**Kick-off: six-axis industrial robot arm, 8 kg**

Our customers load machines, weld small frames and lay glue beads by hand, on two shifts. They need a floor-mounted six-axis industrial robot arm that can do all three jobs. We plan 300 a year.

**Work**
- Payload is 8 kg at the tool flange. Reach is 1,389 mm from the vertical turning axis to the wrist centre.
- Speed is at least 110°/s on the first three axes, then 240, 150 and 400°/s.
- Travel is at least ±150° at the foot, 210° in all at the elbow, ±160° in forearm roll, ±120° in wrist bend and ±320° at the tool.
- Repeatability is ±0.1 mm.

**Installation**
- The arm weighs at most 200 kg and is set down by hoist.
- The foot stands on a pad 400 mm square, with four M16 bolts on a 300 mm square. Connections may overhang at the rear.
- The tool face is ISO 9409-1-40-4-M6.
- Our existing cabinet holds six 220 V servo drives and a 24 V brake supply. Its two cables end in size 16B rectangular connectors.
- Tools need eight 24 V signals, a 24 V, 2 A supply and 6 bar air from a 6 mm hose, all available beyond the elbow joint.

**Surroundings and service**
- The arm works in a dusty workshop, close to arc welding.
- If power fails, every axis must hold. The arm must still know its position when power returns.
- The foot, shoulder and elbow drives must take fresh grease without being dismantled.

Processes, suppliers and construction are open. Please come back with a layout, the torque for each axis and an honest list of weak points.

**Design reasoning**

**What the load asks of each axis**

The worst holding case is the arm stretched out level with 8 kg on the flange. The payload alone puts 8 × 9.81 × (0.560 + 0.658 + 0.110) = 104 N m on the shoulder. With estimated link masses the shoulder holds about 395 N m and the elbow about 128 N m. Both figures need a test.

The foot axis J1 carries no gravity torque, only acceleration. Stretched out, the arm has an estimated inertia of 60 kg m². Reaching 130°/s (2.27 rad/s) in 0.3 s then takes 60 × 2.27 / 0.3 = 454 N m.

**A serial arm, because the elbow must fold 210°**

A parallel link would let the elbow motor sit at the shoulder. That 7.65 kg motor costs the shoulder 7.65 × 9.81 × 0.56 = 42 N m. But a parallelogram goes flat at 180° and cannot give 210°. I put the motor on the elbow and get 235°.

The links follow from the reach. J2 sits 170 mm forward of J1, the lower arm is 560 mm long, and the wrist centre lies 640 mm along a forearm raised 155 mm above J3. That gives 170 + 560 + √(155² + 640²) = 1,388.5 mm.

**Cables through the turning axes**

A harness looped round the outside of the foot would have to follow 340° of swing. I take it up the middle instead, so J1 needs a hollow reducer and a motor beside it. Seven leads and hoses fill 44% of a 42 mm tube bore. A 34 mm conduit then loops past the shoulder, runs inside the lower arm and enters the elbow's side cover.

J4 is hollow too. Its tube has a 23 mm bore for the four wrist leads. The other wrist layout puts both motors behind the elbow and runs two concentric shafts through the forearm. It needs no wrist leads, but every roll of J4 would then turn both wrist drives as well, and J5 would need a bevel pair of its own. The J5 and J6 motors therefore ride in the forearm. At 0.9 kg each they add 0.9 × 9.81 × (0.37 + 0.46) = 7.3 N m at J3.

**Shoulder, elbow and foot drives**

J1 to J3 use cycloidal reducers. I take 80% efficiency.

- J1: 3.2 N m × 123.7 × 0.8 = 317 N m, so I rate it at 315 N m, with 945 N m peak. The reducer is rated at 490 N m. A 20-tooth pinion drives a 76-tooth gear, module 2, ahead of the 32.54 to 1 reducer.
- J2: 4.8 × 121 × 0.8 = 465 N m from the motor. The reducer limits it to 412 N m, with 1,029 N m peak.
- J3: 4 × 121 × 0.8 = 387 N m from the motor. The reducer limits it to 167 N m, with 412 N m peak.

At 130°/s the motors turn at 2,620 to 2,680 rpm, below their rated 3,000.

The J1 gear mesh has 0.08 mm of play. At full reach that becomes 0.08 / 76 / 32.54 × 1,389 = 0.045 mm, nearly half of the 0.1 mm allowed, so the flanks are ground.

Friction alone can carry the drive torque into the lower arm. Ten M10 screws at 30 kN hold 30,000 × 0.1 × 0.457 m of summed radii = 1,370 N m at J2. Six hold 620 N m at J3. Both exceed the peaks.

**A wrist that fits between two fork legs**

J4 to J6 use strain wave reducers, which are short enough for the elbow's barrel and the wrist. J4 has 39 N m against about 12 N m with the wrist bent square. Its crossed roller bearing takes 258 N m of tilt. A fast lift asks an estimated 215 N m, to be tested.

J5 has 16 N m. I allow 12 N m of static load, so that some torque remains for acceleration. With its centre 30 mm beyond the flange, the payload takes 8 × 9.81 × 0.14 = 11 N m, and the wrist itself takes about 1 N m.

J6 has 10 N m. A payload 50 mm off its axis takes 3.9 N m.

A belt drives J5's reducer in the left leg. A second belt on the right drives a shaft on the J5 axis, a mitre pair and J6's reducer. Bending J5 also turns that pair, so the controller must correct J6. The right leg's ball bearing floats along its axis, so the two legs do not fight each other. Both J5 bores are bored in one clamping.

**Iron below the shoulder, aluminium above**

Base and turret are ductile iron. Their mass does not load J2, and iron is more than twice as stiff as aluminium. The lower arm, elbow housing and forearm are A356 aluminium, heat treated to T6. An iron lower arm would add about 13 kg at mid-length, or 36 N m at J2, where only 17 N m is spare.

At 300 a year I sand cast these bodies with cores and machine only seats and joints. The patterns need draft, and the faces need 3 mm of stock. The lower arm sits to one side of the forearm and is twisted by it, so a 6 mm web closes a box behind the cable channel. In the forearm neck, 215 N m on the plain 70/48 mm tube gives 215,000 / 26,200 = 8 MPa. Stiffness governs there, not strength.

Shafts, tubes and flanges are turned. The wrist body and wrist block are milled from solid, because they are small and have bores from several sides. Flat covers are laser cut.

**Bought parts and what happens without power**

Motors, reducers, bearings, seals, belts, pulleys and mitre gears are bought. Every motor has a spring brake and an absolute encoder. Two lithium cells on a side hatch keep the turn counts, and one can be changed at a time. J1 to J3 have buffered stops just beyond their ranges.

**Assembly and service**

The turret, with its reducer fitted, is lowered onto the base by three eye bolts and screwed from below, with the base on a trestle. The cable tube follows. Then come the lower arm, the elbow with J4 inside it, and the forearm with the wrist built on the bench. Leads are threaded from the motor end, contacts first.

J1, J2 and J3 each have a grease nipple and an outlet. Setting pins fix the zeros of J1 to J5, and two marks fix J6.

**Check against the brief**

- Payload: not yet shown. With the load's centre 30 mm beyond the flange, J2 holds about 397 of 412 N m on estimated masses, so the links must be weighed before release. J5 carries 8 kg only with the load's centre within 30 mm of the flange and close to the tool axis. This is the main limit for long grippers. We must ask which grippers the customers use; longer ones need a larger J5 reducer.
- Reach: met, 1,389 mm to the nearest millimetre.
- Speed: met by gearing and motor speed, at 130°/s on J1 to J3, then 270, 170 and 455°/s, against 110, 240, 150 and 400°/s. J4 and J6 then run their motors at up to 4,310 rpm, above the rated 3,000 but within the 5,000 limit. Acceleration is to be tested.
- Travel: met, with ±170° at J1, 235° at J3, ±180° at J4, ±135° at J5 and ±360° at J6. The brief asks ±150°, 210°, ±160°, ±120° and ±320°.
- Repeatability: to be tested.
- Mass: met, 180 kg of the 200 kg allowed. Three M12 threads in the turret take eye bolts for the hoist.
- Foot: met, 349 × 347 mm on the 400 mm pad, with the connector box behind it.
- Floor bolts, tool face, tool signals, tool supply and air: met, by four M16 holes on a 300 mm square, four M6 threads on a 40 mm circle, and a 12-pin socket for eight signals and the 24 V, 2 A supply, and a 6 mm hose fitting on the elbow's side cover.
- Cabinet connectors: size 16B, as asked. Inserts, pin order and drive currents (J2 draws 6 A, 18 A at peak) have still to be compared with the cabinet.
- Holding without power: brakes are fitted on all six axes; holding torque is to be tested.
- Position after a power cut: met, by battery-backed encoders.
- Greasing: met at J1, J2 and J3.
- Dust, weld spatter and two-shift life: to be tested. The outside conduit and the leads that twist at J1 and J4 are the parts to watch.
- Volume: the processes suit 300 a year.

The other weak spot is J2. At full reach it holds 395 of its 412 N m, so it accelerates there on peak torque. Long work in that pose needs a thermal test. If the weighed links ask more than 412 N m, J2 needs a larger reducer.

design.py (build123d, millimetres) builds the pieces and their assembly, and ends with product, the parts list, where each made piece names the folder of its shop programs. Its other words: bodies: what moves as one, the first standing still; joins: how the copies of a body hold; joints: a tree, each at 0 in the pose drawn; couples: gears, screws, belts and cables; cables: drawn only; order: each copy with the way it comes from, and how far; show: about six seconds of the product at work; stands: false if it is held, hung or bolted down; mounted: what a wall, door or bench holds; yearly: how many are made in a year; spec: the ratings, loads, sizes and flows of such a product; drives: what moves each axis; tools: tool points with their payload. Part 1 of 5:

FILE: design.py
"""Six-axis industrial arm, 8 kg payload, 1389 mm reach."""
import math
from collections import namedtuple
from functools import cache

from build123d import *


# ---------------------------------------------------------------- axes and pose
SHOULDER_X, SHOULDER_Z = 170, 450  # J2 from J1 and above the floor
ARM_L, ELBOW_RISE, FOREARM_L, FLANGE_X = 560, 155, 640, 110
LEAN, PITCH, TILT = 38.5, 33, 64  # lower arm back from upright, forearm above level, wrist down

ARM = Pos(SHOULDER_X, 0, SHOULDER_Z) * Rot(0, -LEAN, 0)
ELBOW = ARM * Pos(0, 0, ARM_L) * Rot(0, LEAN - PITCH, 0)
FOREARM = ELBOW * Pos(0, 0, ELBOW_RISE)
WRIST = FOREARM * Pos(FOREARM_L, 0, 0) * Rot(0, TILT, 0)
FLOOR = Location()

# ---------------------------------------------------------------- shop standards
STOCK, DRAFT, LEAD, SLIP = 3, 1.2, 0.5, 0.02  # machining stock, draft, lead-in, play of a spigot
GRIP, BIG_GRIP, FLOAT = 0.01, 0.03, 0.4  # interference in a small and a large inner ring; end play of a sliding outer ring
CLOCKING, DOWEL_SLOT = 0.2, 0.5  # beside a pilot: play of a dowel that only clocks, and radial room of one that carries torque
SEAL_LEAD, SEAL_ANGLE = 1.8, 30
LEADS = {"fit": (LEAD, LEAD), "seat": (1, 1), "seal": (SEAL_LEAD * math.tan(math.radians(SEAL_ANGLE)), SEAL_LEAD)}  # width and depth at a bore's mouth
GASKET_T, GASKET = 1, 0.8  # a flat gasket, free and squeezed
COARSE = {3: 0.5, 4: 0.7, 5: 0.8, 6: 1, 8: 1.25, 10: 1.5, 12: 1.75, 16: 2}
CLEAR = {3: 3.4, 4: 4.5, 5: 5.5, 6: 6.6, 8: 9, 10: 11, 12: 13.5, 16: 18}
CAP_HEAD = {3: (5.5, 2.5), 4: (7, 3), 5: (8.5, 4), 6: (10, 5), 8: (13, 6), 10: (16, 8), 12: (18, 10), 16: (24, 14)}  # ISO 4762: head, key
BUTTON_HEAD = {3: (5.7, 1.65, 2), 4: (7.6, 2.2, 2.5), 5: (9.5, 2.75, 3), 6: (10.5, 3.3, 4)}  # ISO 7380: head, height, key
WAYS = {"+X": (1, 0, 0), "-X": (-1, 0, 0), "+Y": (0, 1, 0), "-Y": (0, -1, 0), "+Z": (0, 0, 1), "-Z": (0, 0, -1)}
UP = (Align.CENTER, Align.CENTER, Align.MIN)
DOWN = (Align.CENTER, Align.CENTER, Align.MAX)
CENTRE = (0, 0)

# A machined feature is entered from `way`; top and floor are levels along that axis, a spot is the other two coordinates.
# Cut: size is a diameter or (width, height, corner); hollow is what the casting already leaves open; kind is face, bore, or one with a lead-in: fit, seat (deep and blind) or seal.
Cut = namedtuple("Cut", "name way top floor spots size hollow kind", defaults=(0, "bore"))
# Holes: d is the drill, or the reamer; end is point, through or flat; thread is (size, pitch, length); frame turns holes that lie along no axis.
Holes = namedtuple("Holes", "name way top spots d depth end thread reamed frame", defaults=("through", None, False, FLOOR))
# A dowel stands half in each of two pieces: pressed into the one, and with a slip fit or a clocking play in the other.
Dowel = namedtuple("Dowel", "d length spots")
Buffer = namedtuple("Buffer", "d height stud stud_l")


def polar(r, angle, about=CENTRE):
    return (about[0] + r * math.cos(math.radians(angle)), about[1] + r * math.sin(math.radians(angle)))


def circle_of(count, pcd, start=0, about=CENTRE):
    return [polar(pcd / 2, start + k * 360 / count, about) for k in range(count)]


def corners(width, height, about=CENTRE):
    return [(about[0] + i * width / 2, about[1] + j * height / 2) for i, j in ((1, 1), (-1, 1), (-1, -1), (1, -1))]


def point(way, level, spot=CENTRE):
    return {"X": (level, *spot), "Y": (spot[0], level, spot[1]), "Z": (*spot, level)}[way[1]]


def place(way, level, spot=CENTRE):
    """A place on that level whose z points along way."""
    return Plane(point(way, level, spot), (0, 1, 0) if way[1] == "X" else (1, 0, 0), WAYS[way]).location


def tapped(name, way, top, spots, size, length, through=False, pitch=None):
    pitch = pitch or COARSE[size]
    core = round((size - pitch) * 10 + 0.01) / 10
    return Holes(name, way, top, spots, core, length if through else length + math.ceil(3 * pitch), "through" if through else "point", (size, pitch, length))


def reamed(name, way, top, spots, d, depth, through=False):
    return Holes(name, way, top, spots, d, depth, "through" if through else "point", reamed=True)


def dowel_holes(dowel, way, top, play=SLIP, through=0):
    return reamed("DOWEL", way, top, dowel.spots, dowel.d + play, through or dowel.length / 2 + 1.5, bool(through))


def clocking_holes(dowel, way, top, through=0):
    """Drilled wide, where a pilot centres the piece and the screws carry all its torque."""
    return dowel_holes(dowel, way, top, CLOCKING, through)._replace(reamed=False)


def mirrored(dowel):
    """The same dowel, seen from a unit that faces +Y."""
    return dowel._replace(spots=[(x, -z) for x, z in dowel.spots])


def buffer_hole(buffer, frame, through=0):
    return tapped("STOP BUFFER", "+Z", 0, [CENTRE], buffer.stud, through or buffer.stud_l + 1.5, bool(through))._replace(frame=frame)


def broken(profile):
    """A profile of (radius, z) in which a third number breaks that corner with a chamfer."""
    out = []
    for before, corner, after in zip([profile[-1], *profile], profile, [*profile[1:], profile[0]]):
        if len(corner) == 2:
            out.append(corner)
            continue
        for other in (before, after):
            share = corner[2] / math.dist(corner[:2], other[:2])
            out.append(tuple(c + (o - c) * share for c, o in zip(corner[:2], other[:2])))
    return out


def turned(profile):
    with BuildPart() as part:
        with BuildSketch(Plane.XZ):
            Polygon(*broken(profile), align=None)
        revolve(axis=Axis.Z)
    return part.part


def ring(outer, inner, start, end, lead=LEAD):
    return turned([(inner / 2, start), (outer / 2, start, lead), (outer / 2, end, lead), (inner / 2, end)])


def rounded(outline):
    """A sketch through (x, y) corners in which a third number rounds that corner."""
    with BuildSketch() as sketch:
        Polygon(*[corner[:2] for corner in outline], align=None)
        for corner in outline:
            if len(corner) == 3:
                fillet(sketch.vertices().sort_by_distance((*corner[:2], 0))[0], corner[2])
    face = sketch.sketch.face()
    return face if face.normal_at().Z > 0 else -face


def hollow_of(feature):
    """The room that one machined feature leaves, with its mouth at z = 0."""
    if isinstance(feature, Holes):
        r, depth = feature.d / 2, feature.depth
        tip = r / math.tan(math.radians(59)) if feature.end == "point" else 0
        wall = [(r, STOCK), (r, -depth)]
        if feature.thread:
            major, length = feature.thread[0] / 2, feature.thread[2]
            wall = [(major, STOCK), (major, -length)] + ([(r, -length), (r, -depth)] if length < depth else [])
        return turned([(0, STOCK), *wall, (0, -depth - tip)])
    depth = abs(feature.top - feature.floor)
    if isinstance(feature.size, tuple):
        with BuildPart() as part:
            with BuildSketch():
                RectangleRounded(*feature.size)
            extrude(amount=-depth)
        return part.part
    r, lead = feature.size / 2, LEADS.get(feature.kind)
    return turned([(0, 0), *([(r + lead[0], 0), (r, -lead[1])] if lead else [(r, 0)]), (r, -depth), (0, -depth)])


def machine(*features):
    """Takes faces, bores and holes out of the part that is being built."""
    for feature in features:
        room, frame = hollow_of(feature), feature.frame if isinstance(feature, Holes) else FLOOR
        with Locations(*[frame * place(feature.way, feature.top, spot) for spot in feature.spots]):
            add(room, mode=Mode.SUBTRACT)


def gear_outline(module, teeth, backlash):
    """Involute teeth of 20 degrees with rounded roots, one tooth on +x."""
    pitch_r, angle = module * teeth / 2, math.radians(20)
    base_r, tip_r, root_r = pitch_r * math.cos(angle), pitch_r + module, pitch_r - 1.25 * module
    involute = lambda r: math.tan(a := math.acos(min(base_r / r, 1))) - a
    half = lambda r: math.degrees((math.pi * module / 2 - backlash) / (2 * pitch_r) + involute(pitch_r) - involute(r))
    form_r = root_r + 0.3 * module
    radii = [form_r + (tip_r - form_r) * k / 4 for k in range(5)]
    edges = []
    for k in range(teeth):
        mid, step = k * 360 / teeth, 360 / teeth
        rise, fall = [[Vector(polar(r, mid + side * half(r))) for r in radii] for side in (-1, 1)]
        following = Vector(polar(form_r, mid + step - half(form_r)))
        root = [Vector(polar(root_r + 0.06 * module * abs(s), mid + step / 2 + s * 0.65 * (step / 2 - half(form_r)))) for s in (-1, 0, 1)]
        edges += [Edge.make_spline(rise), Edge.make_three_point_arc(rise[-1], polar(tip_r, mid), fall[-1]), Edge.make_spline(fall[::-1]), Edge.make_spline([fall[0], *root, following])]
    return Face(Wire(edges))


# ---------------------------------------------------------------- bought units
Servo = namedtuple("Servo", "frame flange pilot pilot_h pcd screw shaft shaft_l shoulder key end_screw stator brake length encoder power_at")
SERVO_130 = Servo(130, 14, 110, 6, 145, 8, 22, 55, 9, 8, (6, 16), 100, 138, 178, 108, 50)  # J1
SERVO_J2 = SERVO_130._replace(stator=138, brake=176, length=216, power_at=119)
SERVO_J3 = SERVO_130._replace(shaft_l=40, stator=116, brake=154, length=194, power_at=96)
SERVO_60 = Servo(60, 7, 50, 3, 70, 4, 11, 30, 3, 0, None, 62, 92, 116, 44, None)  # both sockets of a 60 frame motor are on its cap
SERVO_60_FLAT = Servo(60, 8, 50, 3, 70, 4, 8, 25, 6, 2, (3, 7.5), 42, 70, 90, 44, None)
FLAT = 0.5  # depth of the flat under a set screw
Plug = namedtuple("Plug", "thread pitch nut barrel rise reach")
POWER_PLUG, ENCODER_PLUG = Plug(31.75, 1.41, 37, 33, 78, 64), Plug(22.2, 1.27, 29, 26, 52, 48)  # MS3108 shells 20 (1 1/4-18) and 14S (7/8-20)
SOCKET_FOOT, SOCKET_H = 4, 16
LEAD_PLUG, LEAD_SOCKET_H, LEAD_SOCKETS = Plug(12, 1, 15, 13, 20, 26), 8, (-8.5, 8.5)  # M12 plugs of the 60 frame motors: power, encoder
FINS, FIN_PITCH, FIN_GROOVE = 11, 7, (3, 2)  # grooves along the sides of the 130 frame motors

# Cycloidal reducers, measured from the output face: output, case and its start, flange with its levels and bolts, length, bore
Cycloidal = namedtuple("Cycloidal", "output case case_from flange flange_from flange_to pcd count screw length bore")
RV_50C = Cycloidal(150, 182, 8, 222, 29, 45, 204, 8, 8, 68, 50)
RV_40E = Cycloidal(128, 160, 13, 190, 23, 47, 175, 16, 8, 65, 24)
RV_20E = Cycloidal(100, 124, 9, 145, 20, 40, 135, 16, 6, 65, 20)
CORD, GROOVE_DEPTH, GROOVE_W, STRETCH = 2, 1.5, 2.7, 0.02  # O-rings: stretched onto their groove, squeezed by a quarter, and filling it to 78 %
OUTPUT_GROOVE_Z = 3.5

# ---------------------------------------------------------------- ranges, stops and zeros
J1_RANGE, J2_RANGE, J3_RANGE, OVERRUN = 170, (-85, 120), (-155, 80), 3  # J2 from upright, J3 from square; their buffers touch up to 3 degrees further on
LARGE_BUFFER, SMALL_BUFFER = Buffer(30, 12, 6, 8), Buffer(16, 10, 4, 6)
ZERO_D, WRIST_ZERO_D, ZERO_MARK = 6, 4, 3  # a setting pin passes both links of J1 to J5 at their zeros; J6 has two marks that line up

# ---------------------------------------------------------------- base
PLATE, PLATE_T, FLOOR_PITCH = 346, 24, 300
DRUM_R, DRUM_H, DRUM_WALL = 172, 166, 9
DECK_Z, DECK_T, J1_SEAT_Z = 112, 12, 115
BOX_W, BOX_H, BOX_Z, BOX_FRONT, BOX_BACK, BOX_WALL = 210, 136, 84, -176, -278, 6
BOX_PLATE_T, BOX_SCREW_Z = 4, 95  # the box's own screws are sunk under the plate
PLATE_BOLTS = corners(156, 120, (0, BOX_Z))
HATCH, HATCH_WINDOW, HATCH_Y, HATCH_WALL, HATCH_AT = (98, 112), (72, 92), 103, 9, (BOX_FRONT - 51, BOX_Z)  # battery hatch on the left
HATCH_SPOTS = corners(86, 72)
FLOOR_BOLTS = corners(FLOOR_PITCH, FLOOR_PITCH)
BOX_BOLTS = corners(BOX_W - 22, BOX_H - 22, (0, BOX_Z))
J1_OUTPUT_BOLTS = circle_of(9, 120)
J1_TUBE_D, J1_TUBE_BORE, J1_TUBE_TOP, J1_TUBE_FLANGE, J1_TUBE_T = 48, 42, 231, 80, 5
J1_TUBE_BOLTS, J1_TUBE_LAND, J1_TUBE_GROOVE = circle_of(4, 66, 45), 33, 27  # the land reaches into the reducer's bore
J1_UNDER_Z = 94  # spot face under the deck
J1_STOP_R, J1_LUG_W, J1_LUG_TOP = 140, 14, 156
STOP_PIN, STOP_SOCKET, STOP_SLEEVE = (20, 58), 30, (28, 24)  # diameter and length; the pin's depth in the turret
J1_DOWEL, J1_ZERO, J1_DRAIN = Dowel(10, 30, [polar(60, 20)]), polar(183, 154), polar(60, 180)
FLOOR_PINS = [(FLOOR_PITCH / 2, y) for y in (-105, 105)]  # two holes under the foot locate the robot on its bed
BASE_DRAINS, TURRET_DRAINS = circle_of(4, 250, 45), [(-132, -44), (-70, -100), (36, 152), (-146, 40)]  # they also hold the castings on the machine
HOODS = [(-48, BOX_Z), (48, BOX_Z)]  # heavy-duty connectors, size 16B
HOOD_W, HOOD_L, HOOD_SEAT, HOOD_H, HOOD_BOLTS = 43, 94, 27, 76, (32, 103)
BATTERY_AT, BATTERY_PITCH = (15, 0), 72  # on the hatch
BATTERY_SPOTS = [(BATTERY_AT[0], side * BATTERY_PITCH / 2) for side in (-1, 1)]
EARTH_SPOT, BASE_EARTH_SPOT, LUG_RING_T, AIR_INLET, GREASE_OUTLET = (-82, BOX_Z), (-82, 112), 1, (80, 46), (-82, 46)
ENTRY, ENTRY_Z, ENTRY_WINDOW, ENTRY_PITCH = (147, 58, 17), 68, (112, 40), (130, 32)  # cable entry frame, size 24
ENTRY_BOLTS = corners(*ENTRY_PITCH, (0, ENTRY_Z))
ENTRY_WAYS = {"grease": (-50, 6), "J1 power": (-37, 9), "power trunk": (-19, 18), "J2 power": (-1, 9), "J1 encoder": (11, 5), "signal trunk": (25, 14), "J2 encoder": (39, 5), "air": (50, 6)}  # y, diameter
J1_LANES = {"power trunk": (0, -10.5), "signal trunk": (11.5, 3.5), "J1 power": (-14, 0.5), "J2 power": (0.5, 14.5), "air": (-3, 4), "J1 encoder": (-12, 10.5), "J2 encoder": (9.5, 14.5)}
J1_GROMMET_Z, J1_GROMMET_D, J1_GROMMET_COLLAR = 238, J1_TUBE_D + 4, (58, 12)  # it grips the harness in the turret
BOARD, BOARD_AT, BOARD_PITCH, BOARD_RISE = (28, 68, 1.6), (-20, 0), (20, 60), 8
BOARD_BOLTS = corners(*BOARD_PITCH, BOARD_AT)

# ---------------------------------------------------------------- turret and J1
SKIRT_Z, SKIRT_R, TURRET_R, TUB_Z = 160, 189, 175, 239
CHEEK_Y, CHEEK_T, TURRET_LEFT = -128, 14, 48
J1_MODULE, J1_TEETH, J1_PINION_TEETH, BACKLASH = 2, 76, 20, 0.02  # in modules a gear: 0.08 mm in the J1 mesh, 0.045 mm at full reach
J1_MOTOR_ANGLE, J1_MOTOR_Z = 115, 242
J1_MOTOR = polar(J1_MODULE * (J1_TEETH + J1_PINION_TEETH) / 2, J1_MOTOR_ANGLE)
J1_MOTOR_BOLTS = circle_of(4, SERVO_130.pcd, J1_MOTOR_ANGLE + 45, J1_MOTOR)
J1_CASE_TURN, J3_CASE_TURN = 2.5, 11.25  # the case screws straddle the J1 pinion and the J3 motor's screws
J1_CASE_BOLTS = circle_of(RV_50C.count, RV_50C.pcd, J1_CASE_TURN)
J1_GEAR_Z, J1_GEAR_W, J1_HUB_D, J1_GEAR_BOLTS = 187, 16, 90, circle_of(6, 74)
J1_BEARING, J1_BEARING_Z, J1_SEAL, J1_SEAL_Z = (60, 78, 10), 208, (J1_TUBE_D, 62, 8), 220
J1_NIPPLE, J1_OUTLET = polar(70, 290), polar(70, 200)  # grease
SHOULDER = (SHOULDER_X, SHOULDER_Z)
J2_OUTLET_X, J2_OUTLET = SHOULDER_X - 76, (42, SHOULDER_Z)  # grease
RING_R, RING_Y, SHELF_R, J2_MOTOR_Y, OUTPUT_Y = 116, -62, 122, 55, -75
J2_CASE_BOLTS = circle_of(RV_40E.count, RV_40E.pcd, 0, SHOULDER)
J2_MOTOR_BOLTS = circle_of(4, SERVO_130.pcd, 45, SHOULDER)
LUG_W, LUG_T, LUG_TOP, LUG_PAD = 44, 18, 584, (38, 30, 15)
LUG_SPOT, LUG_SUNK = (SHOULDER_X, LUG_TOP - 16), 8.5
BLOCK_DOWEL = Dowel(8, 20, [(-11, -7), (11, -7)])
LEDGE_X, LEDGE_Z, LEDGE_Y = (-21, 26), 396, -96  # the cheek's raised end is the backward stop of J2
EYES = [((SHOULDER_X + 17, -16), 561), ((-98, -97), 300), ((70, 128), 244)]  # seats of three M12 eye bolts round the centre of mass
PEDESTAL_WALL, SPINDLE_R = 13, 118  # the pedestal leaves room round the J1 motor for the spindle that faces its pad
DUCT_Y, COVER_T = -178, 2
DUCT = [(8, 322, 6), (-84, 264, 8), (-86, 206, 6), (28, 204, 8), (77, 257, 6)]
DUCT_SCREWS = [(6, 310), (-75, 215), (24, 213), (65, 256)]
CONDUIT_D, GROMMET_D, DUCT_MOUTH = 34, 42, (42, -156, 288)
CLAMP_T, CLAMP_RISE, CLAMP_PITCH = 1.5, 19, 56
CLIP_X, CLIP_Y = 22, DUCT_MOUTH[1] + CLAMP_RISE  # the conduit's clip in the duct
CLIP_BOLT = (CLIP_X, DUCT_MOUTH[2] - CLAMP_PITCH / 2)

# ---------------------------------------------------------------- lower arm
ARM_LEVELS = [(-60, 100, 57, 76), (-86, 98, 55, 74), (-179, 65, 45, 46)]  # y, shoulder hub radius, half waist, elbow hub radius
J2_HUB_Y, J3_HUB_Y, ARM_BACK_Y, ARM_FACE_Y, ARM_WALL = -64, -68, -91, -176, 7
J2_FLOOR_Y, J3_FLOOR_Y, CHANNEL_Y = -105, -103, -99
J2_OUTPUT_BOLTS = [(x, side * z) for side in (1, -1) for x, z in ((-34, 36), (-17, 43), (0, 37), (17, 43), (34, 36))]
J3_OUTPUT_SPOTS = [polar(34.5, side + a) for side in (0, 180) for a in (-35, 0, 35)]
J3_OUTPUT_BOLTS = [(x, ARM_L + z) for x, z in J3_OUTPUT_SPOTS]
OUTPUT_WASHER = (18, 10.5, 1.6)  # ISO 7092, under the heads of the J2 and J3 output screws
J2_NIPPLE, J3_NIPPLE = (50, -14), (8, ARM_L + 33)
ARM_COVER_W, ARM_COVER_FROM, ARM_COVER_TO, NOTCH_L = 88, 80, 425, 54
ARM_COVER_SCREWS = corners(73, 256, (0, 254))
WEB_Y, WEB_T, WEB_FROM, WEB_TO = -134, 6, (66, 104), (484, 506)  # the cable channel's floor closes a torsion box; each ramp's two ends
CORE_HOLES, CORE_HOLE_D = [(0, 152), (0, 252), (0, 352)], 32
ARM_HOLDS = [(x, z) for x in (-28, 28) for z in (165, 230, 364)]  # holes that hold the casting on the machine
CLAMP_Z, CLAMP_Y, CLAMP_PAD_T, ARM_EARTH = (190, 315), -137, 11, (27, 274)
J2_DOWEL, J3_DOWEL = Dowel(12, 40, [(0, -53)]), Dowel(8, 40, [polar(39, 56)])
# The dog under the shoulder hub is drawn as it stands at the forward stop, where its buffer meets the shoulder block
DOG = Rot(0, -J2_RANGE[1] - OVERRUN, 0)
DOG_X, DOG_L, DOG_R, DOG_Y = -LUG_PAD[0] / 2 - SMALL_BUFFER.height, 34, 120, -84
J2_ZERO = tuple((DOG * Pos(-51, 0, 96)).position)[::2]
FLANK_Y, FLANK_Z = -113, 168  # the buffer on the arm's rear flank
FLANK_LEAN = math.degrees(math.atan2(ARM_LEVELS[1][2] - ARM_LEVELS[2][2], ARM_LEVELS[1][0] - ARM_LEVELS[2][0]))
FLANK_X = -ARM_LEVELS[1][2] + (ARM_LEVELS[1][0] - FLANK_Y) * math.tan(math.radians(FLANK_LEAN))
# The lug under the elbow hub has a buffer on each side, which meet two noses on the elbow housing
J3_LUG_HALF, J3_LUG_R, J3_LUG_Y, J3_BUFFER_R, J3_BUFFER_Y, J3_ZERO_Y = 30, 100, -52, 90, -61, -59
FLANK_BUFFER = Pos(FLANK_X, FLANK_Y, FLANK_Z) * Rot(0, 0, FLANK_LEAN) * place("-X", 0)
SMALL_BUFFERS = [DOG * place("+X", DOG_X, (J2_HUB_Y - 9, 108)), *[place(way, s * J3_LUG_HALF, (J3_BUFFER_Y, ARM_L - J3_BUFFER_R)) for way, s in (("+X", 1), ("-X", -1))]]

# ---------------------------------------------------------------- elbow housing and J4
J4 = (0, ELBOW_RISE)
ELBOW_FACE_Y, ELBOW_RIGHT, J3_MOTOR_Y, ELBOW_RING_R = -66, -48, 36, 81
BARREL_R, BARREL_BACK, BARREL_FRONT = 72, -22, 181
J3_CASE_BOLTS = circle_of(RV_20E.count, RV_20E.pcd, J3_CASE_TURN)
J3_MOTOR_BOLTS = circle_of(4, SERVO_J3.pcd, 45)
SIDE_AT, SIDE_SIZE, SIDE_Y, SIDE_LEDGE_Y, SIDE_TOP_Y, SIDE_STEP_X = (92.5, ELBOW_RISE), (125, 126), -76, -92, -125, 58
SIDE_SCREWS = corners(108, 110, SIDE_AT)
WELL_AT, WELL, WELL_Y = (90, ELBOW_RISE), (102, 94), -57  # the room under the side cover
LEAD_CLIP_AT, LEAD_CLIP_Y, LEAD_CLIP_D, LEAD_CLIP_BOLT = (94, 172), WELL_Y + 2, 16, (94, 191)
SIDE_FRONT_SCREWS, SIDE_REAR_SCREWS = SIDE_SCREWS[::3], SIDE_SCREWS[1:3]
TOOL_SOCKET, AIR_FITTING, SIDE_MOUTH, WEB_PLUG = (89, 187), (126, 186), (110, 130), (95, 56)
TOOL_SOCKET_BOLTS = corners(31, 31, TOOL_SOCKET)
J4_NIPPLE, REAR_PAD = (165, ELBOW_RISE), (-7, ELBOW_RISE)
J3_OUTLET_X, J3_OUTLET = -82, (10, 0)  # grease
ELBOW_GLANDS = [(44, ELBOW_RISE), (70, ELBOW_RISE)]
J4_GEAR_PORT_X, J4_OUTLET = 108, (161, ELBOW_RISE)  # grease
BOSS_HOLE, NOSE_Y, NOSE_T = (59, 67), -68, 12
EAR_Y, EAR_W, J4_ZERO_Y = 87, 22, 80  # ears on the left of barrel and neck take the J4 setting pin
REAR_R, REAR_KNEE, REAR_END, REAR_END_R, REAR_SEAT_X = 71, -86, -152, 48, -92
REAR_SCREWS = [(-58, ELBOW_RISE), (58, ELBOW_RISE)]
J4_MODULE, J4_TEETH, J4_PINION_TEETH, J4_BACKLASH = 1, 46, 24, 0.05  # backlash in modules a gear
J4_OFFSET = J4_MODULE * (J4_TEETH + J4_PINION_TEETH) / 2
J4_MOTOR, J4_MOTOR_X, J4_MOTOR_WALL = (0, ELBOW_RISE - J4_OFFSET), 20, 12
J4_MOTOR_BOLTS = circle_of(4, SERVO_60.pcd, 45, J4_MOTOR)
KEEL, KEEL_ROOM, KEEL_L = 75, 65.5, 54  # the rear cover's flat underside clears the motor by 2.7
J4_SEAT_X, J4_OUTPUT_X, J4_INPUT_X, J4_GEAR_W = 148, 169, 114.5, 10  # strain wave unit, hollow, size 25
J4_BODY, J4_FLANGE, J4_FLANGE_T, J4_DEPTH, J4_OUTPUT_D, J4_INPUT_D, J4_BORE, J4_SHAFT_D = 90, 115, 9, 27.5, 76, 40, 29, 35
J4_CASE_SPOTS, J4_OUTPUT_SPOTS, J4_INPUT_SPOTS = circle_of(12, 102), circle_of(12, 57), circle_of(6, 35.5)
J4_CASE_BOLTS = [(y, ELBOW_RISE + z) for y, z in J4_CASE_SPOTS]
J4_WALL, J4_CHAMBER_R, J4_BEARING, J4_BEARING_X, J4_BOSS_X = (84, 98), 51, (20, 32, 7), 73, 70  # gear chamber and its rear wall
J4_PINION_SEAL = (22, J4_BEARING[1], 7)  # it shares the bore of the pinion's bearing, lip toward the grease
J4_PINION_SEAL_X = J4_BEARING_X + J4_BEARING[2] + J4_PINION_SEAL[2]
J4_DISC_D, J4_SEAL, J4_TUBE_D, J4_TUBE_BORE, J4_TUBE_END = 110, (110, 130, 12), 27, 23, 74
J4_TUBE_SEAL, J4_COLLAR, J4_COLLAR_BOLTS = (J4_TUBE_D, 37, 6), (42, 3), circle_of(3, 35)
J4_TUBE_GROOVE = 4  # the tube's O-ring lies in the output flange's bore, this far from the reducer
J4_DOWEL, NECK_DOWEL = Dowel(4, 12, [polar(33, 105)]), Dowel(6, 16, [polar(44, 90)])
J4_LANES = {"J5 power": ((0, -5.5), 7), "J5 encoder": ((-7, 0), 5), "J6 power": ((0, 5.5), 7), "J6 encoder": ((7, 0), 5)}  # y and z, diameter

# ---------------------------------------------------------------- forearm, J5 and J6
NECK_X, NECK_FLANGE_D, NECK_FLANGE_T, NECK_D, NECK_BORE, RIB_R, RIB_W, NECK_PILOT = 185, 146, 17, 70, 48, 46, 22, 72
NECK_BOLTS = [polar(44, quarter + a) for quarter in (45, 135, 225, 315) for a in (-15, 15)]
NECK_GROMMET_X, NECK_GROMMET_L, NECK_SPREAD = 272, 16, 1.6  # it grips the wrist's leads
FORK_FROM, FORK_R, FORK_Y, FORK_GAP = 340, 50, 52, 39.5
FORK_MID, FORK_SPAN = (FORK_FROM + FOREARM_L) / 2, FOREARM_L - FORK_FROM
FORK_SCREW_R = 43.5
FORK_SCREWS = [(FORK_FROM - FORK_SCREW_R, 0), (FOREARM_L + FORK_SCREW_R, 0), *corners(120, 2 * FORK_SCREW_R, (FORK_MID, 0))]
DOME_Y, DOME_R, DOME_FLANGE, DOME_WALL = 80, 39, 5, 3.5
PULLEY_TEETH, BELT_PITCH, BELT_W, PULLEY_Y, BELT_Y = 30, 3, 9, 52, 64.85  # HTD 3M
J5_BELT, J6_BELT = 630, 450
J5_MOTOR_X, J6_MOTOR_X = [FOREARM_L - (belt - PULLEY_TEETH * BELT_PITCH) / 2 for belt in (J5_BELT, J6_BELT)]
MOTOR_PLATE, MOTOR_PLATE_Y, MOTOR_PLATE_BOLTS, TENSION = (98, 64, 4), 46, corners(82, 40), 1.5
WAVE_BODY, WAVE_FLANGE, WAVE_FLANGE_T, WAVE_OUTPUT, WAVE_BOLTS = 56, 70, 4, 44, circle_of(8, 63, 22.5)  # flat strain wave units, size 17
LEG_SEAT_Y, J5_OUTPUT_Y, J5_WALL_Y, J5_OUTPUT_BOLTS = 47, 26, 19, circle_of(8, 27)
J5_DOWEL, J5_ZERO_R, J6_DOWEL = Dowel(4, 12, [polar(15.5, 22.5)]), 40, Dowel(3, 10, [polar(16.5, 270)])
LEG_BOLTS = [(FOREARM_L + x, z) for x, z in WAVE_BOLTS]
WRIST_R, WRIST_HALF, WRIST_NOSE, WRIST_BORE = 46, 37.5, 53, 36
WRIST_PORTS = ("-X", "-Z")  # grease for the mitre gears goes in at one and out at the other
BLOCK_FOOT, BLOCK_FRONT, BLOCK_W, BLOCK_BOLTS = 10, 95, 70, corners(60, 60)
MITRE_TEETH, MITRE_FRONT, MITRE_BACK, MITRE_FACE = 25, 10.2, 23, 5  # module 1
SHAFT_D, SHAFT_FROM, SHAFT_TO, SHAFT_BEARING, SHAFT_BEARINGS_AT = 8, 10.5, 71, (8, 16, 5), (26, 44)
KEY, KEY_L, KEY_SUNK, KEYS_AT, HUB_WASHER = 2, 8, 1.2, (17.5, 64), (12, 1.5)  # DIN 6885 A; each pulley and mitre gear has a key and an end screw
TRUNNION_Y, TRUNNION_BOLTS, SUPPORT_BEARING, SUPPORT_Y = 30, circle_of(4, 44, 45), (25, 37, 7), 41
TOOL_D, TOOL_T, TOOL_PCD, TOOL_RECESS, TOOL_PILOT, TOOL_BOLTS = 50, 10, 40, 25, 20, circle_of(8, 33, 22.5)  # ISO 9409-1-40-4-M6


# ================================================================ base
BASE_CUTS = [
    Cut("FOOT", "-Z", -STOCK - 1, 0, [CENTRE], (PLATE + 24, PLATE + 24, 12), 300, "face"),
    Cut("SEAT OF THE SCREW HEADS", "-Z", J1_UNDER_Z - STOCK - 1, J1_UNDER_Z, [CENTRE], 158, 40, "face"),
    Cut("BORE FOR THE CABLE TUBE", "-Z", J1_UNDER_Z, J1_SEAT_Z + 1, [CENTRE], RV_50C.bore, 42, "seal"),
    Cut("PEDESTAL", "+Z", J1_SEAT_Z + 9, J1_SEAT_Z + 5, [CENTRE], 180, 40, "face"),
    Cut("SEAT OF THE J1 REDUCER", "+Z", J1_SEAT_Z + 5, J1_SEAT_Z, [CENTRE], RV_50C.output, 40, "fit"),
    Cut("FLOOR BOLT SEATS", "+Z", PLATE_T + 2, PLATE_T - 1, FLOOR_BOLTS, 30),
    Cut("FACE FOR THE CONNECTOR BOX", "-X", BOX_FRONT - 8, BOX_FRONT, [(0, BOX_Z - 5)], (BOX_W + 30, BOX_H + 50, 10), 100, "face"),
]
BASE_HOLES = [
    Holes("DRAINS", "+Z", DECK_Z, BASE_DRAINS, 6, DECK_T + 1),
    Holes("FLOOR BOLTS", "+Z", PLATE_T - 1, FLOOR_BOLTS, CLEAR[16], PLATE_T),
    Holes("J1 OUTPUT", "+Z", J1_SEAT_Z, J1_OUTPUT_BOLTS, CLEAR[10], J1_SEAT_Z - J1_UNDER_Z + 1),
    tapped("CABLE TUBE", "-Z", J1_UNDER_Z, J1_TUBE_BOLTS, 5, 11),
    tapped("CONNECTOR BOX", "-X", BOX_FRONT, BOX_BOLTS, 6, 17),
    tapped("CABLE ENTRY", "-X", BOX_FRONT, ENTRY_BOLTS, 5, 10),
    tapped("EARTH", "-X", BOX_FRONT, [BASE_EARTH_SPOT], 4, 9),
    clocking_holes(J1_DOWEL, "+Z", J1_SEAT_Z, through=J1_SEAT_Z - J1_UNDER_Z + 1),
    tapped("J1 GREASE DRAIN", "-Z", J1_UNDER_Z, [J1_DRAIN], 10, J1_SEAT_Z - J1_UNDER_Z + 1, True, 1),
    reamed("J1 ZERO", "+Z", BOX_Z + BOX_H / 2, [J1_ZERO], ZERO_D, 10),
    reamed("FLOOR PINS", "-Z", 0, FLOOR_PINS, 10, 14),
]


@cache
def base_outside():
    lean = math.tan(math.radians(DRAFT))
    with BuildPart() as base:
        with BuildSketch(Plane.XY.offset(-STOCK)):
            RectangleRounded(PLATE + 1, PLATE + 1, 12)
        extrude(amount=PLATE_T + STOCK, taper=DRAFT)
        fillet(base.faces().sort_by(Axis.Z)[-1].edges(), 2.5)
        with BuildSketch(Plane.XZ):  # drum, open above its deck, with the reducer's pedestal
            add(rounded([(0, 0), (DRUM_R, 0), (DRUM_R - DRUM_H * lean, DRUM_H, 2), (DRUM_R - DRUM_WALL - 2, DRUM_H, 2), (DRUM_R - DRUM_WALL - 4, DECK_Z, 6),
                         (86, DECK_Z, 3), (84, J1_SEAT_Z + 8), (0, J1_SEAT_Z + 8)]))
        revolve(axis=Axis.Z)
        with BuildPart(mode=Mode.PRIVATE) as boss:  # rear boss for the connector box
            with BuildSketch(Plane.XY.offset(-STOCK)):
                with Locations((BOX_FRONT - 6, 0)):
                    RectangleRounded(80, BOX_W + 8, 4, align=(Align.MIN, Align.CENTER))
            extrude(amount=BOX_Z + BOX_H / 2 + STOCK, taper=DRAFT)
            fillet(boss.faces().sort_by(Axis.Z)[-1].edges(), 0.7)
            Cone(DRUM_R - 4, DRUM_R - 7, DRUM_H, align=UP, mode=Mode.SUBTRACT)
        add(boss.part)
        with BuildSketch(Plane.XY.offset(PLATE_T - 4)):  # datum pad on the right side
            with Locations((0, -PLATE / 2 + 7)):
                RectangleRounded(46, 14, 3)
        extrude(amount=42, taper=DRAFT)
        with BuildSketch(Plane.XY.offset(DECK_Z - 2)):  # J1 stop lug
            with Locations((-J1_STOP_R - 7, 0)):
                RectangleRounded(42, J1_LUG_W + 2, 4)
        extrude(amount=J1_LUG_TOP - DECK_Z + 2, taper=DRAFT)
    return base.part


@cache
def base_core():
    with BuildPart() as core:
        with BuildSketch(Plane.XZ):
            add(rounded([(0, -40), (152, -40), (156, -STOCK), (DRUM_R - DRUM_WALL - 2, PLATE_T, 8), (DRUM_R - DRUM_WALL - 4, DECK_Z - DECK_T, 10), (80, DECK_Z - DECK_T, 4),
                         (76, J1_UNDER_Z - STOCK), (21.5, J1_UNDER_Z - STOCK), (20.5, J1_SEAT_Z + 30), (0, J1_SEAT_Z + 30)]))
        revolve(axis=Axis.Z)
        with BuildSketch(Plane.YZ.offset(-120)):  # cable window to the connector box
            with Locations((0, ENTRY_Z)):
                RectangleRounded(*ENTRY_WINDOW, 8)
        extrude(amount=-100)
    return [core.part]


def make_base():
    with BuildPart() as base:
        add(base_outside())
        add(base_core(), mode=Mode.SUBTRACT)
        machine(*BASE_CUTS, *BASE_HOLES)
    return base.part


BOX_L = BOX_FRONT - BOX_BACK - GASKET
BOX_SPOTS, PLATE_SPOTS = [[(y, z - BOX_Z) for y, z in bolts] for bolts in (BOX_BOLTS, PLATE_BOLTS)]
HATCH_MID = BOX_FRONT - HATCH_AT[0]
BOX_CUTS = [
    Cut("FACE ON THE BASE", "-Z", -STOCK - 1, 0, [CENTRE], (BOX_W + 20, BOX_H + 20, 10), 0, "face"),
    Cut("FACE FOR THE PLATE", "+Z", BOX_L + STOCK + 1, BOX_L, [CENTRE], (BOX_W + 20, BOX_H + 20, 10), 0, "face"),
    Cut("BOX SCREW HEADS", "+Z", BOX_L, BOX_SCREW_Z, BOX_SPOTS, 11),
    Cut("FACE FOR THE HATCH", "-X", -HATCH_Y - STOCK - 1, -HATCH_Y, [(0, HATCH_MID)], (BOX_H + 20, BOX_L + 20, 10), 0, "face"),
    Cut("HATCH WINDOW", "-X", -HATCH_Y, HATCH_WALL - HATCH_Y + 1, [(0, HATCH_MID)], (*HATCH_WINDOW[::-1], 8)),
]
BOX_HOLES = [
    Holes("BOX SCREWS", "+Z", BOX_SCREW_Z, BOX_SPOTS, CLEAR[6], BOX_SCREW_Z + 1),
    tapped("PLATE", "+Z", BOX_L, PLATE_SPOTS, 5, 13),
    tapped("HATCH", "-X", -HATCH_Y, [(v, HATCH_MID + u) for u, v in HATCH_SPOTS], 4, HATCH_WALL + 1, True),
]


@cache
def box_outside():
    with BuildPart() as box:
        with BuildSketch(Plane.XY.offset(-STOCK)):
            RectangleRounded(BOX_W + 2, BOX_H + 2, 7)
        extrude(amount=BOX_L + 2 * STOCK, taper=1)
    return box.part


def box_room():
    """The left wall is thicker for the hatch; a boss in each corner takes the screws of box and plate."""
    left, right = HATCH_WALL - HATCH_Y, BOX_W / 2 - BOX_WALL
    with BuildSketch() as room:
        with Locations(((left + right) / 2, 0)):
            Rectangle(right - left, BOX_H - 2 * BOX_WALL)
        with Locations(*corners(BOX_W, BOX_H)):
            RectangleRounded(68, 40, 8, mode=Mode.SUBTRACT)
        fillet([v for v in room.vertices() if abs(v.X) > -left - 1 or abs(v.Y) > BOX_H / 2 - BOX_WALL - 1], 4)
    return room.sketch.face()


@cache
def box_core():
    with BuildPart() as core:
        extrude(Pos(0, 0, -30) * box_room(), amount=BOX_L + 60, dir=(0, 0, 1))
    return [core.part]


def make_connector_box():
    with BuildPart() as box:
        add(box_outside())
        add(box_core(), mode=Mode.SUBTRACT)
        machine(*BOX_CUTS, *BOX_HOLES)
    return box.part


# ================================================================ turret
J1_TOP_Z = J1_SEAT_Z + RV_50C.length
J2_SEAT_Y = OUTPUT_Y + RV_40E.flange_to
TURRET_CUTS = [
    Cut("UNDERSIDE", "-Z", SKIRT_Z - 6, SKIRT_Z, [CENTRE], 2 * SKIRT_R + 24, 170, "face"),
    Cut("SEAT OF THE J1 REDUCER", "-Z", SKIRT_Z, J1_TOP_Z + 2, [CENTRE], RV_50C.case, RV_50C.case - 8, "seal"),
    Cut("GEAR CHAMBER ROOF", "-Z", J1_BEARING_Z - STOCK - 2, J1_BEARING_Z - 1, [CENTRE], 110, 44, "face"),
    Cut("SEAT OF THE GEAR BEARING", "-Z", J1_BEARING_Z - 1, J1_BEARING_Z + J1_BEARING[2] + FLOAT, [CENTRE], J1_BEARING[1], 44, "fit"),
    Cut("RELIEF", "-Z", J1_BEARING_Z + J1_BEARING[2] + FLOAT, J1_SEAL_Z, [CENTRE], 71, 44),
    Cut("SEAT OF THE TUBE SEAL", "-Z", J1_SEAL_Z, J1_SEAL_Z + J1_SEAL[2], [CENTRE], J1_SEAL[1], 44, "fit"),
    Cut("TUBE BORE", "-Z", J1_SEAL_Z + J1_SEAL[2], J1_MOTOR_Z + 4, [CENTRE], J1_GROMMET_D, 44),
    Cut("J1 MOTOR FACE", "+Z", J1_MOTOR_Z + STOCK + 1, J1_MOTOR_Z, [J1_MOTOR], 172, 50, "face"),
    Cut("J1 MOTOR PILOT", "+Z", J1_MOTOR_Z, J1_MOTOR_Z - 7, [J1_MOTOR], SERVO_130.pilot, 50, "seal"),
    Cut("SEAT OF THE HARNESS GROMMET", "+Z", J1_MOTOR_Z + STOCK + 1, J1_GROMMET_Z, [CENTRE], J1_GROMMET_COLLAR[0] + 2, 44),
    *[Cut("SEAT OF AN EYE BOLT", "+Z", z + 2 * STOCK, z, [spot], 32) for spot, z in EYES[::-1]],
    Cut("RING FACE", "-Y", RING_Y - STOCK - 1, RING_Y, [SHOULDER], 2 * SHELF_R - 1, 184, "face"),
    Cut("LUG FACE", "-Y", RING_Y - STOCK - 1, RING_Y, [(SHOULDER_X, LUG_TOP - 10)], (LUG_W + 24, 44, 10), 0, "face"),
    Cut("ROOM FOR THE REDUCER FLANGE", "-Y", RING_Y, J2_SEAT_Y - STOCK - 0.5, [SHOULDER], RV_40E.flange + 4, RV_40E.flange - 6),
    Cut("J2 REDUCER FACE", "-Y", J2_SEAT_Y - STOCK - 0.5, J2_SEAT_Y, [SHOULDER], RV_40E.flange + 4, RV_40E.case - 8),
    Cut("SEAT OF THE J2 REDUCER", "-Y", J2_SEAT_Y, OUTPUT_Y + RV_40E.length + 1, [SHOULDER], RV_40E.case, RV_40E.case - 8, "seal"),
    Cut("DUCT FACE", "-Y", DUCT_Y - STOCK - 1, DUCT_Y, [(-5, 264)], (190, 136, 10), 0, "face"),
    Cut("CLIP SEAT", "-Y", CLIP_Y - STOCK - 1, CLIP_Y, [(CLIP_X, CLIP_BOLT[1] + 2)], (24, 30, 7), 0),
    Cut("J2 MOTOR FACE", "+Y", J2_MOTOR_Y + STOCK + 1, J2_MOTOR_Y, [SHOULDER], (170, 170, 10), 100, "face"),
    Cut("J2 MOTOR PILOT", "+Y", J2_MOTOR_Y, J2_MOTOR_Y - 7, [SHOULDER], SERVO_130.pilot, 102, "seal"),
]
TURRET_HOLES = [
    Holes("DRAINS", "+Z", TUB_Z, TURRET_DRAINS, 6, 11),
    tapped("J1 REDUCER", "-Z", SKIRT_Z, J1_CASE_BOLTS, 8, 17),
    reamed("J1 STOP PIN", "-Z", SKIRT_Z, [(J1_STOP_R, 0)], STOP_PIN[0], STOP_SOCKET + 1.5),
    reamed("J1 ZERO", "-Z", SKIRT_Z, [J1_ZERO], ZERO_D, 23, True),
    reamed("J2 ZERO", "-Y", RING_Y, [(SHOULDER_X + J2_ZERO[0], SHOULDER_Z + J2_ZERO[1])], ZERO_D, 10),
    *[tapped("EYE BOLT", "+Z", z, [spot], 12, 21) for spot, z in EYES],
    tapped("J1 MOTOR", "+Z", J1_MOTOR_Z, J1_MOTOR_BOLTS, 8, 14),
    tapped("J2 REDUCER", "-Y", J2_SEAT_Y, J2_CASE_BOLTS, 8, 19),
    tapped("DUCT COVER", "-Y", DUCT_Y, DUCT_SCREWS, 4, 10),
    tapped("SHOULDER BLOCK", "-Y", RING_Y, [LUG_SPOT], 8, LUG_T + 1, True),
    dowel_holes(BLOCK_DOWEL._replace(spots=[(LUG_SPOT[0] + x, LUG_SPOT[1] + z) for x, z in BLOCK_DOWEL.spots]), "-Y", RING_Y, -GRIP),
    tapped("J2 MOTOR", "+Y", J2_MOTOR_Y, J2_MOTOR_BOLTS, 8, 19),
    tapped("CONDUIT CLIP", "-Y", CLIP_Y, [CLIP_BOLT], 5, 9),
    Holes("J1 GREASE WAY", "+Z", TUB_Z, [J1_NIPPLE], 5, TUB_Z - J1_BEARING_Z + 3),
    Holes("J1 VENT", "+Z", TUB_Z, [J1_OUTLET], 9, TUB_Z - J1_BEARING_Z + 3),
    Holes("J2 GREASE OUTLET", "-X", J2_OUTLET_X, [J2_OUTLET], 9, 28),
    tapped("J1 GREASE NIPPLE", "+Z", TUB_Z, [J1_NIPPLE], 6, 9),
    tapped("J1 VENT PLUG", "+Z", TUB_Z, [J1_OUTLET], 10, 12, pitch=1),
    tapped("J2 OUTLET PLUG", "-X", J2_OUTLET_X, [J2_OUTLET], 10, 12, pitch=1),
]


PEDESTAL_BEVELS = [((150, CHEEK_Y, 0), (66, -88, 0)), ((116, CHEEK_Y, 244), (66, -52, -34)), ((268, 18, 388), (69, 57, -45))]  # a point and the normal


def is_outer_edge(part, edge):
    """True where two faces meet at a ridge, not in a hollow or smoothly."""
    at = edge @ 0.5
    first, second = [face.normal_at(at) for face in part.faces() if any(edge.is_same(e) for e in face.edges())]
    return first.get_angle(second) > 10 and not part.is_inside(at + (first - second).normalized() * 0.5)

@cache
def turret_outside():
    side = Plane.XZ * rounded([(-197, 200), (172, 200), (176, 246, 30), (268, 388), (SHOULDER_X, SHOULDER_Z), (66, 440), (66, 387), (30, 387), (LEDGE_X[1], LEDGE_Z, 6), (LEDGE_X[0], LEDGE_Z, 8),
                               (-23, 360, 10), (-124, 293, 20), (-197, 268, 10)])
    with BuildPart() as body:  # cheek, rear wall and shoulder pedestal
        extrude(side, amount=-CHEEK_Y, dir=(0, -1, 0), taper=DRAFT)
        extrude(side, amount=TURRET_LEFT, dir=(0, 1, 0), taper=DRAFT)
        for at, normal in (((-118, CHEEK_Y, 0), (-83, -76, 0)), *PEDESTAL_BEVELS):
            split(bisect_by=Plane(at, z_dir=normal), keep=Keep.BOTTOM)
        fillet([e for e in body.edges() if is_outer_edge(body.part, e) and 205 < e.center().Z < 400 and abs(e.center().Y) > 5], 4)
        with Locations(place("-Y", RING_Y - STOCK, SHOULDER)):  # shelf under the arm's hub
            Cone(SHELF_R, SHELF_R + 3, 80, align=UP, mode=Mode.SUBTRACT)
    with BuildPart() as turret:
        with BuildSketch(Plane.XZ):  # skirt
            add(rounded([(0, SKIRT_Z - 8), (SKIRT_R - 2, SKIRT_Z - STOCK), (SKIRT_R, SKIRT_Z + 3, 4), (SKIRT_R, 174, 5), (TURRET_R + 6, 180, 3), (TURRET_R + 5, 186, 3),
                         (TURRET_R, 189, 3), (TURRET_R - 1, 244, 6), (0, 262)]))
        revolve(axis=Axis.Z)
        add(body.part)
        with BuildSketch(Plane.XZ):  # J2 ring
            with Locations(SHOULDER):
                Circle(RING_R)
        extrude(amount=STOCK - RING_Y, taper=DRAFT)
        with Locations(place("+Y", 0, SHOULDER)):
            Cone(RING_R, 72, 40, align=UP)
        with BuildSketch(Plane.XZ):  # motor boss
            with Locations(SHOULDER):
                RectangleRounded(150, 150, 24)
        extrude(amount=-J2_MOTOR_Y - STOCK, taper=3)
        with BuildSketch(Plane.XZ):  # lug on the rim
            add(rounded([(SHOULDER_X - LUG_W / 2 - 4, 540), (SHOULDER_X + LUG_W / 2 + 4, 540), (SHOULDER_X + LUG_W / 2, LUG_TOP + 1, 5), (SHOULDER_X - LUG_W / 2, LUG_TOP + 1, 5)]))
        extrude(amount=STOCK - RING_Y, taper=DRAFT)
        with BuildSketch(Plane.XZ.offset(-CHEEK_Y - 4)):  # cable duct
            add(offset(rounded(DUCT), 1.5, mode=Mode.PRIVATE))
        extrude(amount=CHEEK_Y - DUCT_Y + STOCK + 4, taper=1.5)
        with BuildSketch(Plane.XZ):  # rear pad
            with Locations((-170, 195)):
                RectangleRounded(58, 56, 6)
        extrude(amount=72, both=True, taper=2)
    return turret.part


def pedestal_hollow():
    """It follows the pedestal's faces, the shelf and the J2 reducer's seat at one wall's distance"""
    with BuildPart() as hollow:
        with BuildSketch(Plane.XZ.offset(PEDESTAL_WALL - TURRET_LEFT)):
            add(rounded([(40, TUB_Z), (157, TUB_Z, 8), (250, 386, 8), (SHOULDER_X, 410), (82, 400, 6), (72, 374, 6), (40, 374)]))
        extrude(amount=TURRET_LEFT - PEDESTAL_WALL - CHEEK_Y - CHEEK_T)
        for at, normal in PEDESTAL_BEVELS:
            split(bisect_by=Plane(at, z_dir=normal).offset(-PEDESTAL_WALL), keep=Keep.BOTTOM)
        with Locations(place("+Y", 0, SHOULDER)):
            add(turned([(0, -130), (SHELF_R + PEDESTAL_WALL + 2, -130), (SHELF_R + PEDESTAL_WALL, -48, 4), (110, -46, 3), (104, 4, 6), (86, 10, 3), (86, 50), (0, 50)]), mode=Mode.SUBTRACT)
    return hollow.part


@cache
def turret_core():
    with BuildPart() as under:  # reducer seat, gear chamber and the hollow of the skirt
        with BuildSketch(Plane.XZ):
            add(rounded([(0, 120), (DRUM_R + 2, 120), (DRUM_R + 2, 170), (TURRET_R - 9, 174, 3), (TURRET_R - 11, TUB_Z - 10, 10), (106, TUB_Z - 10, 8), (104, 196, 6), (114, 186, 6),
                         (114, 145), (88, 145), (87, J1_BEARING_Z - 2, 4), (52, J1_BEARING_Z - 2), (50, J1_BEARING_Z - STOCK - 1), (23, J1_BEARING_Z - STOCK - 1), (22, 270), (0, 270)]))
        revolve(axis=Axis.Z)
        with BuildSketch(Plane.XZ):  # boss of the stop
            add(rounded([(110, 145), (J1_STOP_R + 16, 145), (J1_STOP_R + 16, 172, 4), (TURRET_R, 172), (TURRET_R, 204), (100, 204), (100, 186), (110, 186)]))
        extrude(amount=20, both=True, mode=Mode.SUBTRACT)
        with Locations((*EYES[2][0], TUB_Z)):  # boss of the left eye bolt
            Cylinder(14, 32, align=DOWN, mode=Mode.SUBTRACT)
        with Locations((*J1_MOTOR, SKIRT_Z + 14)):  # pinion housing
            Cylinder(38, 70, align=UP, mode=Mode.SUBTRACT)
        with Locations((*J1_MOTOR, 218)):  # under the motor's bolts
            Cylinder(82, 22, align=UP, mode=Mode.SUBTRACT)
        add(turned([(0, 140), (88, 140), (87, J1_BEARING_Z - 4), (0, J1_BEARING_Z - 4)]))
        with Locations((*J1_MOTOR, J1_TOP_Z - 5)):
            Cylinder(27, 90, align=UP)
    with BuildPart() as tub:  # round the J1 motor and the harness
        with BuildSketch(Plane.XY.offset(TUB_Z)):
            add(rounded([(54, 230), (-230, 230), (-230, TURRET_LEFT + 8), (-179, TURRET_LEFT + 8), (-179, -41, 20), (-110, CHEEK_Y + CHEEK_T, 20), (54, CHEEK_Y + CHEEK_T, 10)]))
        extrude(amount=230)
        with Locations((*J1_MOTOR, TUB_Z)):  # the motor's pad
            Cylinder(84, J1_MOTOR_Z + STOCK - TUB_Z, align=UP, mode=Mode.SUBTRACT)
        with Locations(place("-Y", -80, SHOULDER)):
            Cylinder(RING_R + 1, 200, mode=Mode.SUBTRACT)
        add(pedestal_hollow())
        with Locations((*J1_MOTOR, 300)):
            Cylinder(SPINDLE_R, 169, align=UP)
        with BuildSketch(Plane.YZ.offset(LEDGE_X[0] - 10)):  # bracket under the backward stop
            add(rounded([(CHEEK_Y, 330), (CHEEK_Y + CHEEK_T, 346), (LEDGE_Y, 380, 4), (LEDGE_Y, LEDGE_Z + 10), (CHEEK_Y, LEDGE_Z + 10)]))
        extrude(amount=LEDGE_X[1] - LEDGE_X[0] + 12, mode=Mode.SUBTRACT)
        with Locations((*EYES[1][0], TUB_Z)):  # boss of the right eye bolt
            Cylinder(18, EYES[1][1] + STOCK - TUB_Z, align=UP, mode=Mode.SUBTRACT)
        with BuildSketch(Plane.XZ):  # window for the J2 motor's cables
            with Locations((128, 292)):
                RectangleRounded(56, 52, 14)
        extrude(amount=-TURRET_LEFT - 6)
        with BuildSketch(Plane.XZ.offset(90)):  # inside of the duct
            add(rounded([(-6, 303, 6), (-74, 260, 8), (-74, TUB_Z + 2, 6), (52, TUB_Z + 2, 6), (52, 268, 6), (18, 303, 6)]))
        extrude(amount=120)
        with BuildSketch(Plane.XZ.offset(-CHEEK_Y - CHEEK_T)):  # boss of the conduit's clip
            with Locations((CLIP_X + 15, CLIP_BOLT[1] - 8)):
                RectangleRounded(50, 32, 4)
        extrude(amount=CHEEK_Y + CHEEK_T - CLIP_Y + STOCK, mode=Mode.SUBTRACT)
        with BuildSketch(Plane.YZ.offset(-10)):  # mouth for the conduit
            with Locations((DUCT_MOUTH[1] - 20, DUCT_MOUTH[2])):
                SlotCenterToCenter(40, CONDUIT_D + 4)
        extrude(amount=100)
    with BuildPart() as ring_core:
        with Locations(place("+Y", 0, SHOULDER)):
            add(turned([(0, -100), (92, -100), (94, J2_SEAT_Y - STOCK), (77, J2_SEAT_Y - STOCK), (77, -9, 3), (62, -6), (52, 40), (51, 90), (0, 90)]))
    with BuildPart() as lug_core:  # behind the lug
        with Locations(place("+Y", RING_Y + LUG_T, (SHOULDER_X, LUG_TOP - 10))):
            Box(LUG_W + 20, 50, -RING_Y - LUG_T + 20, align=UP)
        with Locations(place("+Y", RING_Y, SHOULDER)):
            Cylinder(RING_R + 0.3, 120, align=UP, mode=Mode.SUBTRACT)
    return [under.part, tub.part, ring_core.part, lug_core.part]


def make_turret():
    with BuildPart() as turret:
        add(turret_outside())
        for core in turret_core():
            add(core, mode=Mode.SUBTRACT)
        machine(*TURRET_CUTS, *TURRET_HOLES)
    return turret.part


# ================================================================ lower arm
ARM_TOP = (0, ARM_L)
CLAMP_BOLTS = [(side * CLAMP_PITCH / 2, z) for z in CLAMP_Z for side in (-1, 1)]
ARM_CUTS = [
    Cut("SHOULDER HUB FACE", "+Y", ARM_LEVELS[0][0] + 1, J2_HUB_Y, [CENTRE], 2 * DOG_R + 6, 0, "face"),
    Cut("PILOT FOR THE J2 REDUCER", "+Y", J2_HUB_Y, OUTPUT_Y, [CENTRE], RV_40E.output, 0, "seal"),
    Cut("ELBOW HUB FACE", "+Y", ARM_LEVELS[0][0] + 1, J3_HUB_Y, [ARM_TOP], 170, 0, "face"),
    Cut("PILOT FOR THE J3 REDUCER", "+Y", J3_HUB_Y, OUTPUT_Y, [ARM_TOP], RV_20E.output, 0, "seal"),
    Cut("COVER FACE", "-Y", ARM_FACE_Y - STOCK - 1, ARM_FACE_Y, [(0, 254)], (116, 410, 10), 0, "face"),
    Cut("SHOULDER SCREW SEAT", "-Y", J2_FLOOR_Y - STOCK, J2_FLOOR_Y, [CENTRE], 124, 0),
    Cut("ELBOW SCREW SEAT", "-Y", J3_FLOOR_Y - STOCK, J3_FLOOR_Y, [ARM_TOP], 98, 0),
    Cut("CLAMP SEATS", "-Y", CLAMP_Y - STOCK - 1, CLAMP_Y, [(0, z) for z in CLAMP_Z], (70, 26, 7), 0),
    Cut("EARTH SEAT", "-Y", CLAMP_Y - STOCK - 1, CLAMP_Y, [(ARM_EARTH[0], ARM_EARTH[1] + 4)], (18, 30, 7), 0),
]
# These dowels share the torque, so each seat is a slot: close across, and free along the radius from its pilot
ARM_DOWEL_SEATS = [Cut(name, "+Y", OUTPUT_Y, OUTPUT_Y - dowel.length / 2 - 1.5, [(x, hub + z) for x, z in dowel.spots], dowel.d + SLIP, 0, "fit")
                   for name, dowel, hub in (("J2 DOWEL", J2_DOWEL, 0), ("J3 DOWEL", J3_DOWEL, ARM_L))]
ARM_DOWEL_ANGLES = [math.degrees(math.atan2(z, x)) for x, z in J2_DOWEL.spots + J3_DOWEL.spots]
ARM_HOLES = [
    Holes("HOLDING HOLES", "-Y", WEB_Y, ARM_HOLDS, 6, ARM_BACK_Y - WEB_Y + 5),
    Holes("J2 OUTPUT", "+Y", OUTPUT_Y, J2_OUTPUT_BOLTS, CLEAR[10], OUTPUT_Y - J2_FLOOR_Y + 1),
    Holes("J3 OUTPUT", "+Y", OUTPUT_Y, J3_OUTPUT_BOLTS, CLEAR[10], OUTPUT_Y - J3_FLOOR_Y + 1),
    Holes("J2 GREASE WAY", "+Y", OUTPUT_Y, [J2_NIPPLE], 5, OUTPUT_Y - J2_FLOOR_Y + 1),
    Holes("J3 GREASE WAY", "+Y", OUTPUT_Y, [J3_NIPPLE], 5, OUTPUT_Y - J3_FLOOR_Y + 1),
    tapped("J2 GREASE NIPPLE", "-Y", J2_FLOOR_Y, [J2_NIPPLE], 6, 9),
    tapped("J3 GREASE NIPPLE", "-Y", J3_FLOOR_Y, [J3_NIPPLE], 6, 9),
    tapped("COVER", "-Y", ARM_FACE_Y, ARM_COVER_SCREWS, 5, 10),
    tapped("CONDUIT CLAMPS", "-Y", CLAMP_Y, CLAMP_BOLTS, 5, CLAMP_PAD_T + 1, True),
    tapped("EARTH", "-Y", CLAMP_Y, [ARM_EARTH], 4, CLAMP_PAD_T + 1, True),
    reamed("J2 ZERO", "+Y", J2_HUB_Y, [J2_ZERO], ZERO_D, J2_HUB_Y - DOG_Y + 1, True),
    reamed("J3 ZERO", "-Z", ARM_L - J3_LUG_R, [(0, J3_ZERO_Y)], ZERO_D, 14, True),
    buffer_hole(LARGE_BUFFER, FLANK_BUFFER, 10),
    *[buffer_hole(SMALL_BUFFER, frame) for frame in SMALL_BUFFERS],
]


def arm_outline(y, low_r, half, top_r):
    with BuildSketch(Plane.XZ.offset(-y)) as outline:
        with Locations(Rot(0, 0, 90)):
            Circle(low_r)
        with Locations(Pos(ARM_TOP) * Rot(0, 0, -90)):
            Circle(top_r)
        Rectangle(2 * half, ARM_L, align=(Align.CENTER, Align.MIN))
        fillet([v for v in outline.vertices() if abs(abs(v.X) - half) < 0.01], 170)
    return outline.sketch.face()


def j3_lug_outline(y):
    outline = [(-J3_LUG_HALF, -J3_LUG_R, 2), (J3_LUG_HALF, -J3_LUG_R, 2), (J3_LUG_HALF, -81, 2), (0, -88, 20), (-J3_LUG_HALF, -81, 2)]
    return Plane.XZ.offset(-y) * Pos(ARM_TOP) * rounded(outline)


@cache
def arm_outside():
    parting = ARM_LEVELS[0][0]
    with BuildSketch() as dog:
        Circle(DOG_R)
        with Locations((DOG_X, 60)):
            Rectangle(DOG_L, DOG_R, align=(Align.MAX, Align.MIN), mode=Mode.INTERSECT)
        fillet(dog.vertices(), 1.5)
    with BuildPart() as arm:
        loft([arm_outline(*level) for level in ARM_LEVELS], ruled=True)
        with BuildSketch(Plane.YZ):  # the rims sink toward both hubs
            add(rounded([(-200, 88), (ARM_FACE_Y - 8, 88), (-130, 14, 120), (-110, -110), (-200, -110)]))
            add(rounded([(-200, 424), (ARM_FACE_Y - 8, 424), (-126, 525, 200), (-108, 650), (-200, 650)]))
        extrude(amount=120, both=True, mode=Mode.SUBTRACT)
        fillet([e for e in arm.edges() if is_outer_edge(arm.part, e) and e.center().Y < -105 and abs(e.center().Y - ARM_LEVELS[2][0]) > 0.01], 3.5)
        extrude(DOG * (Plane.XZ.offset(-parting) * dog.sketch.face()), amount=parting - DOG_Y, dir=(0, -1, 0), taper=1)
        extrude(j3_lug_outline(parting), amount=J3_LUG_Y - parting, dir=(0, 1, 0), taper=1)
    return arm.part
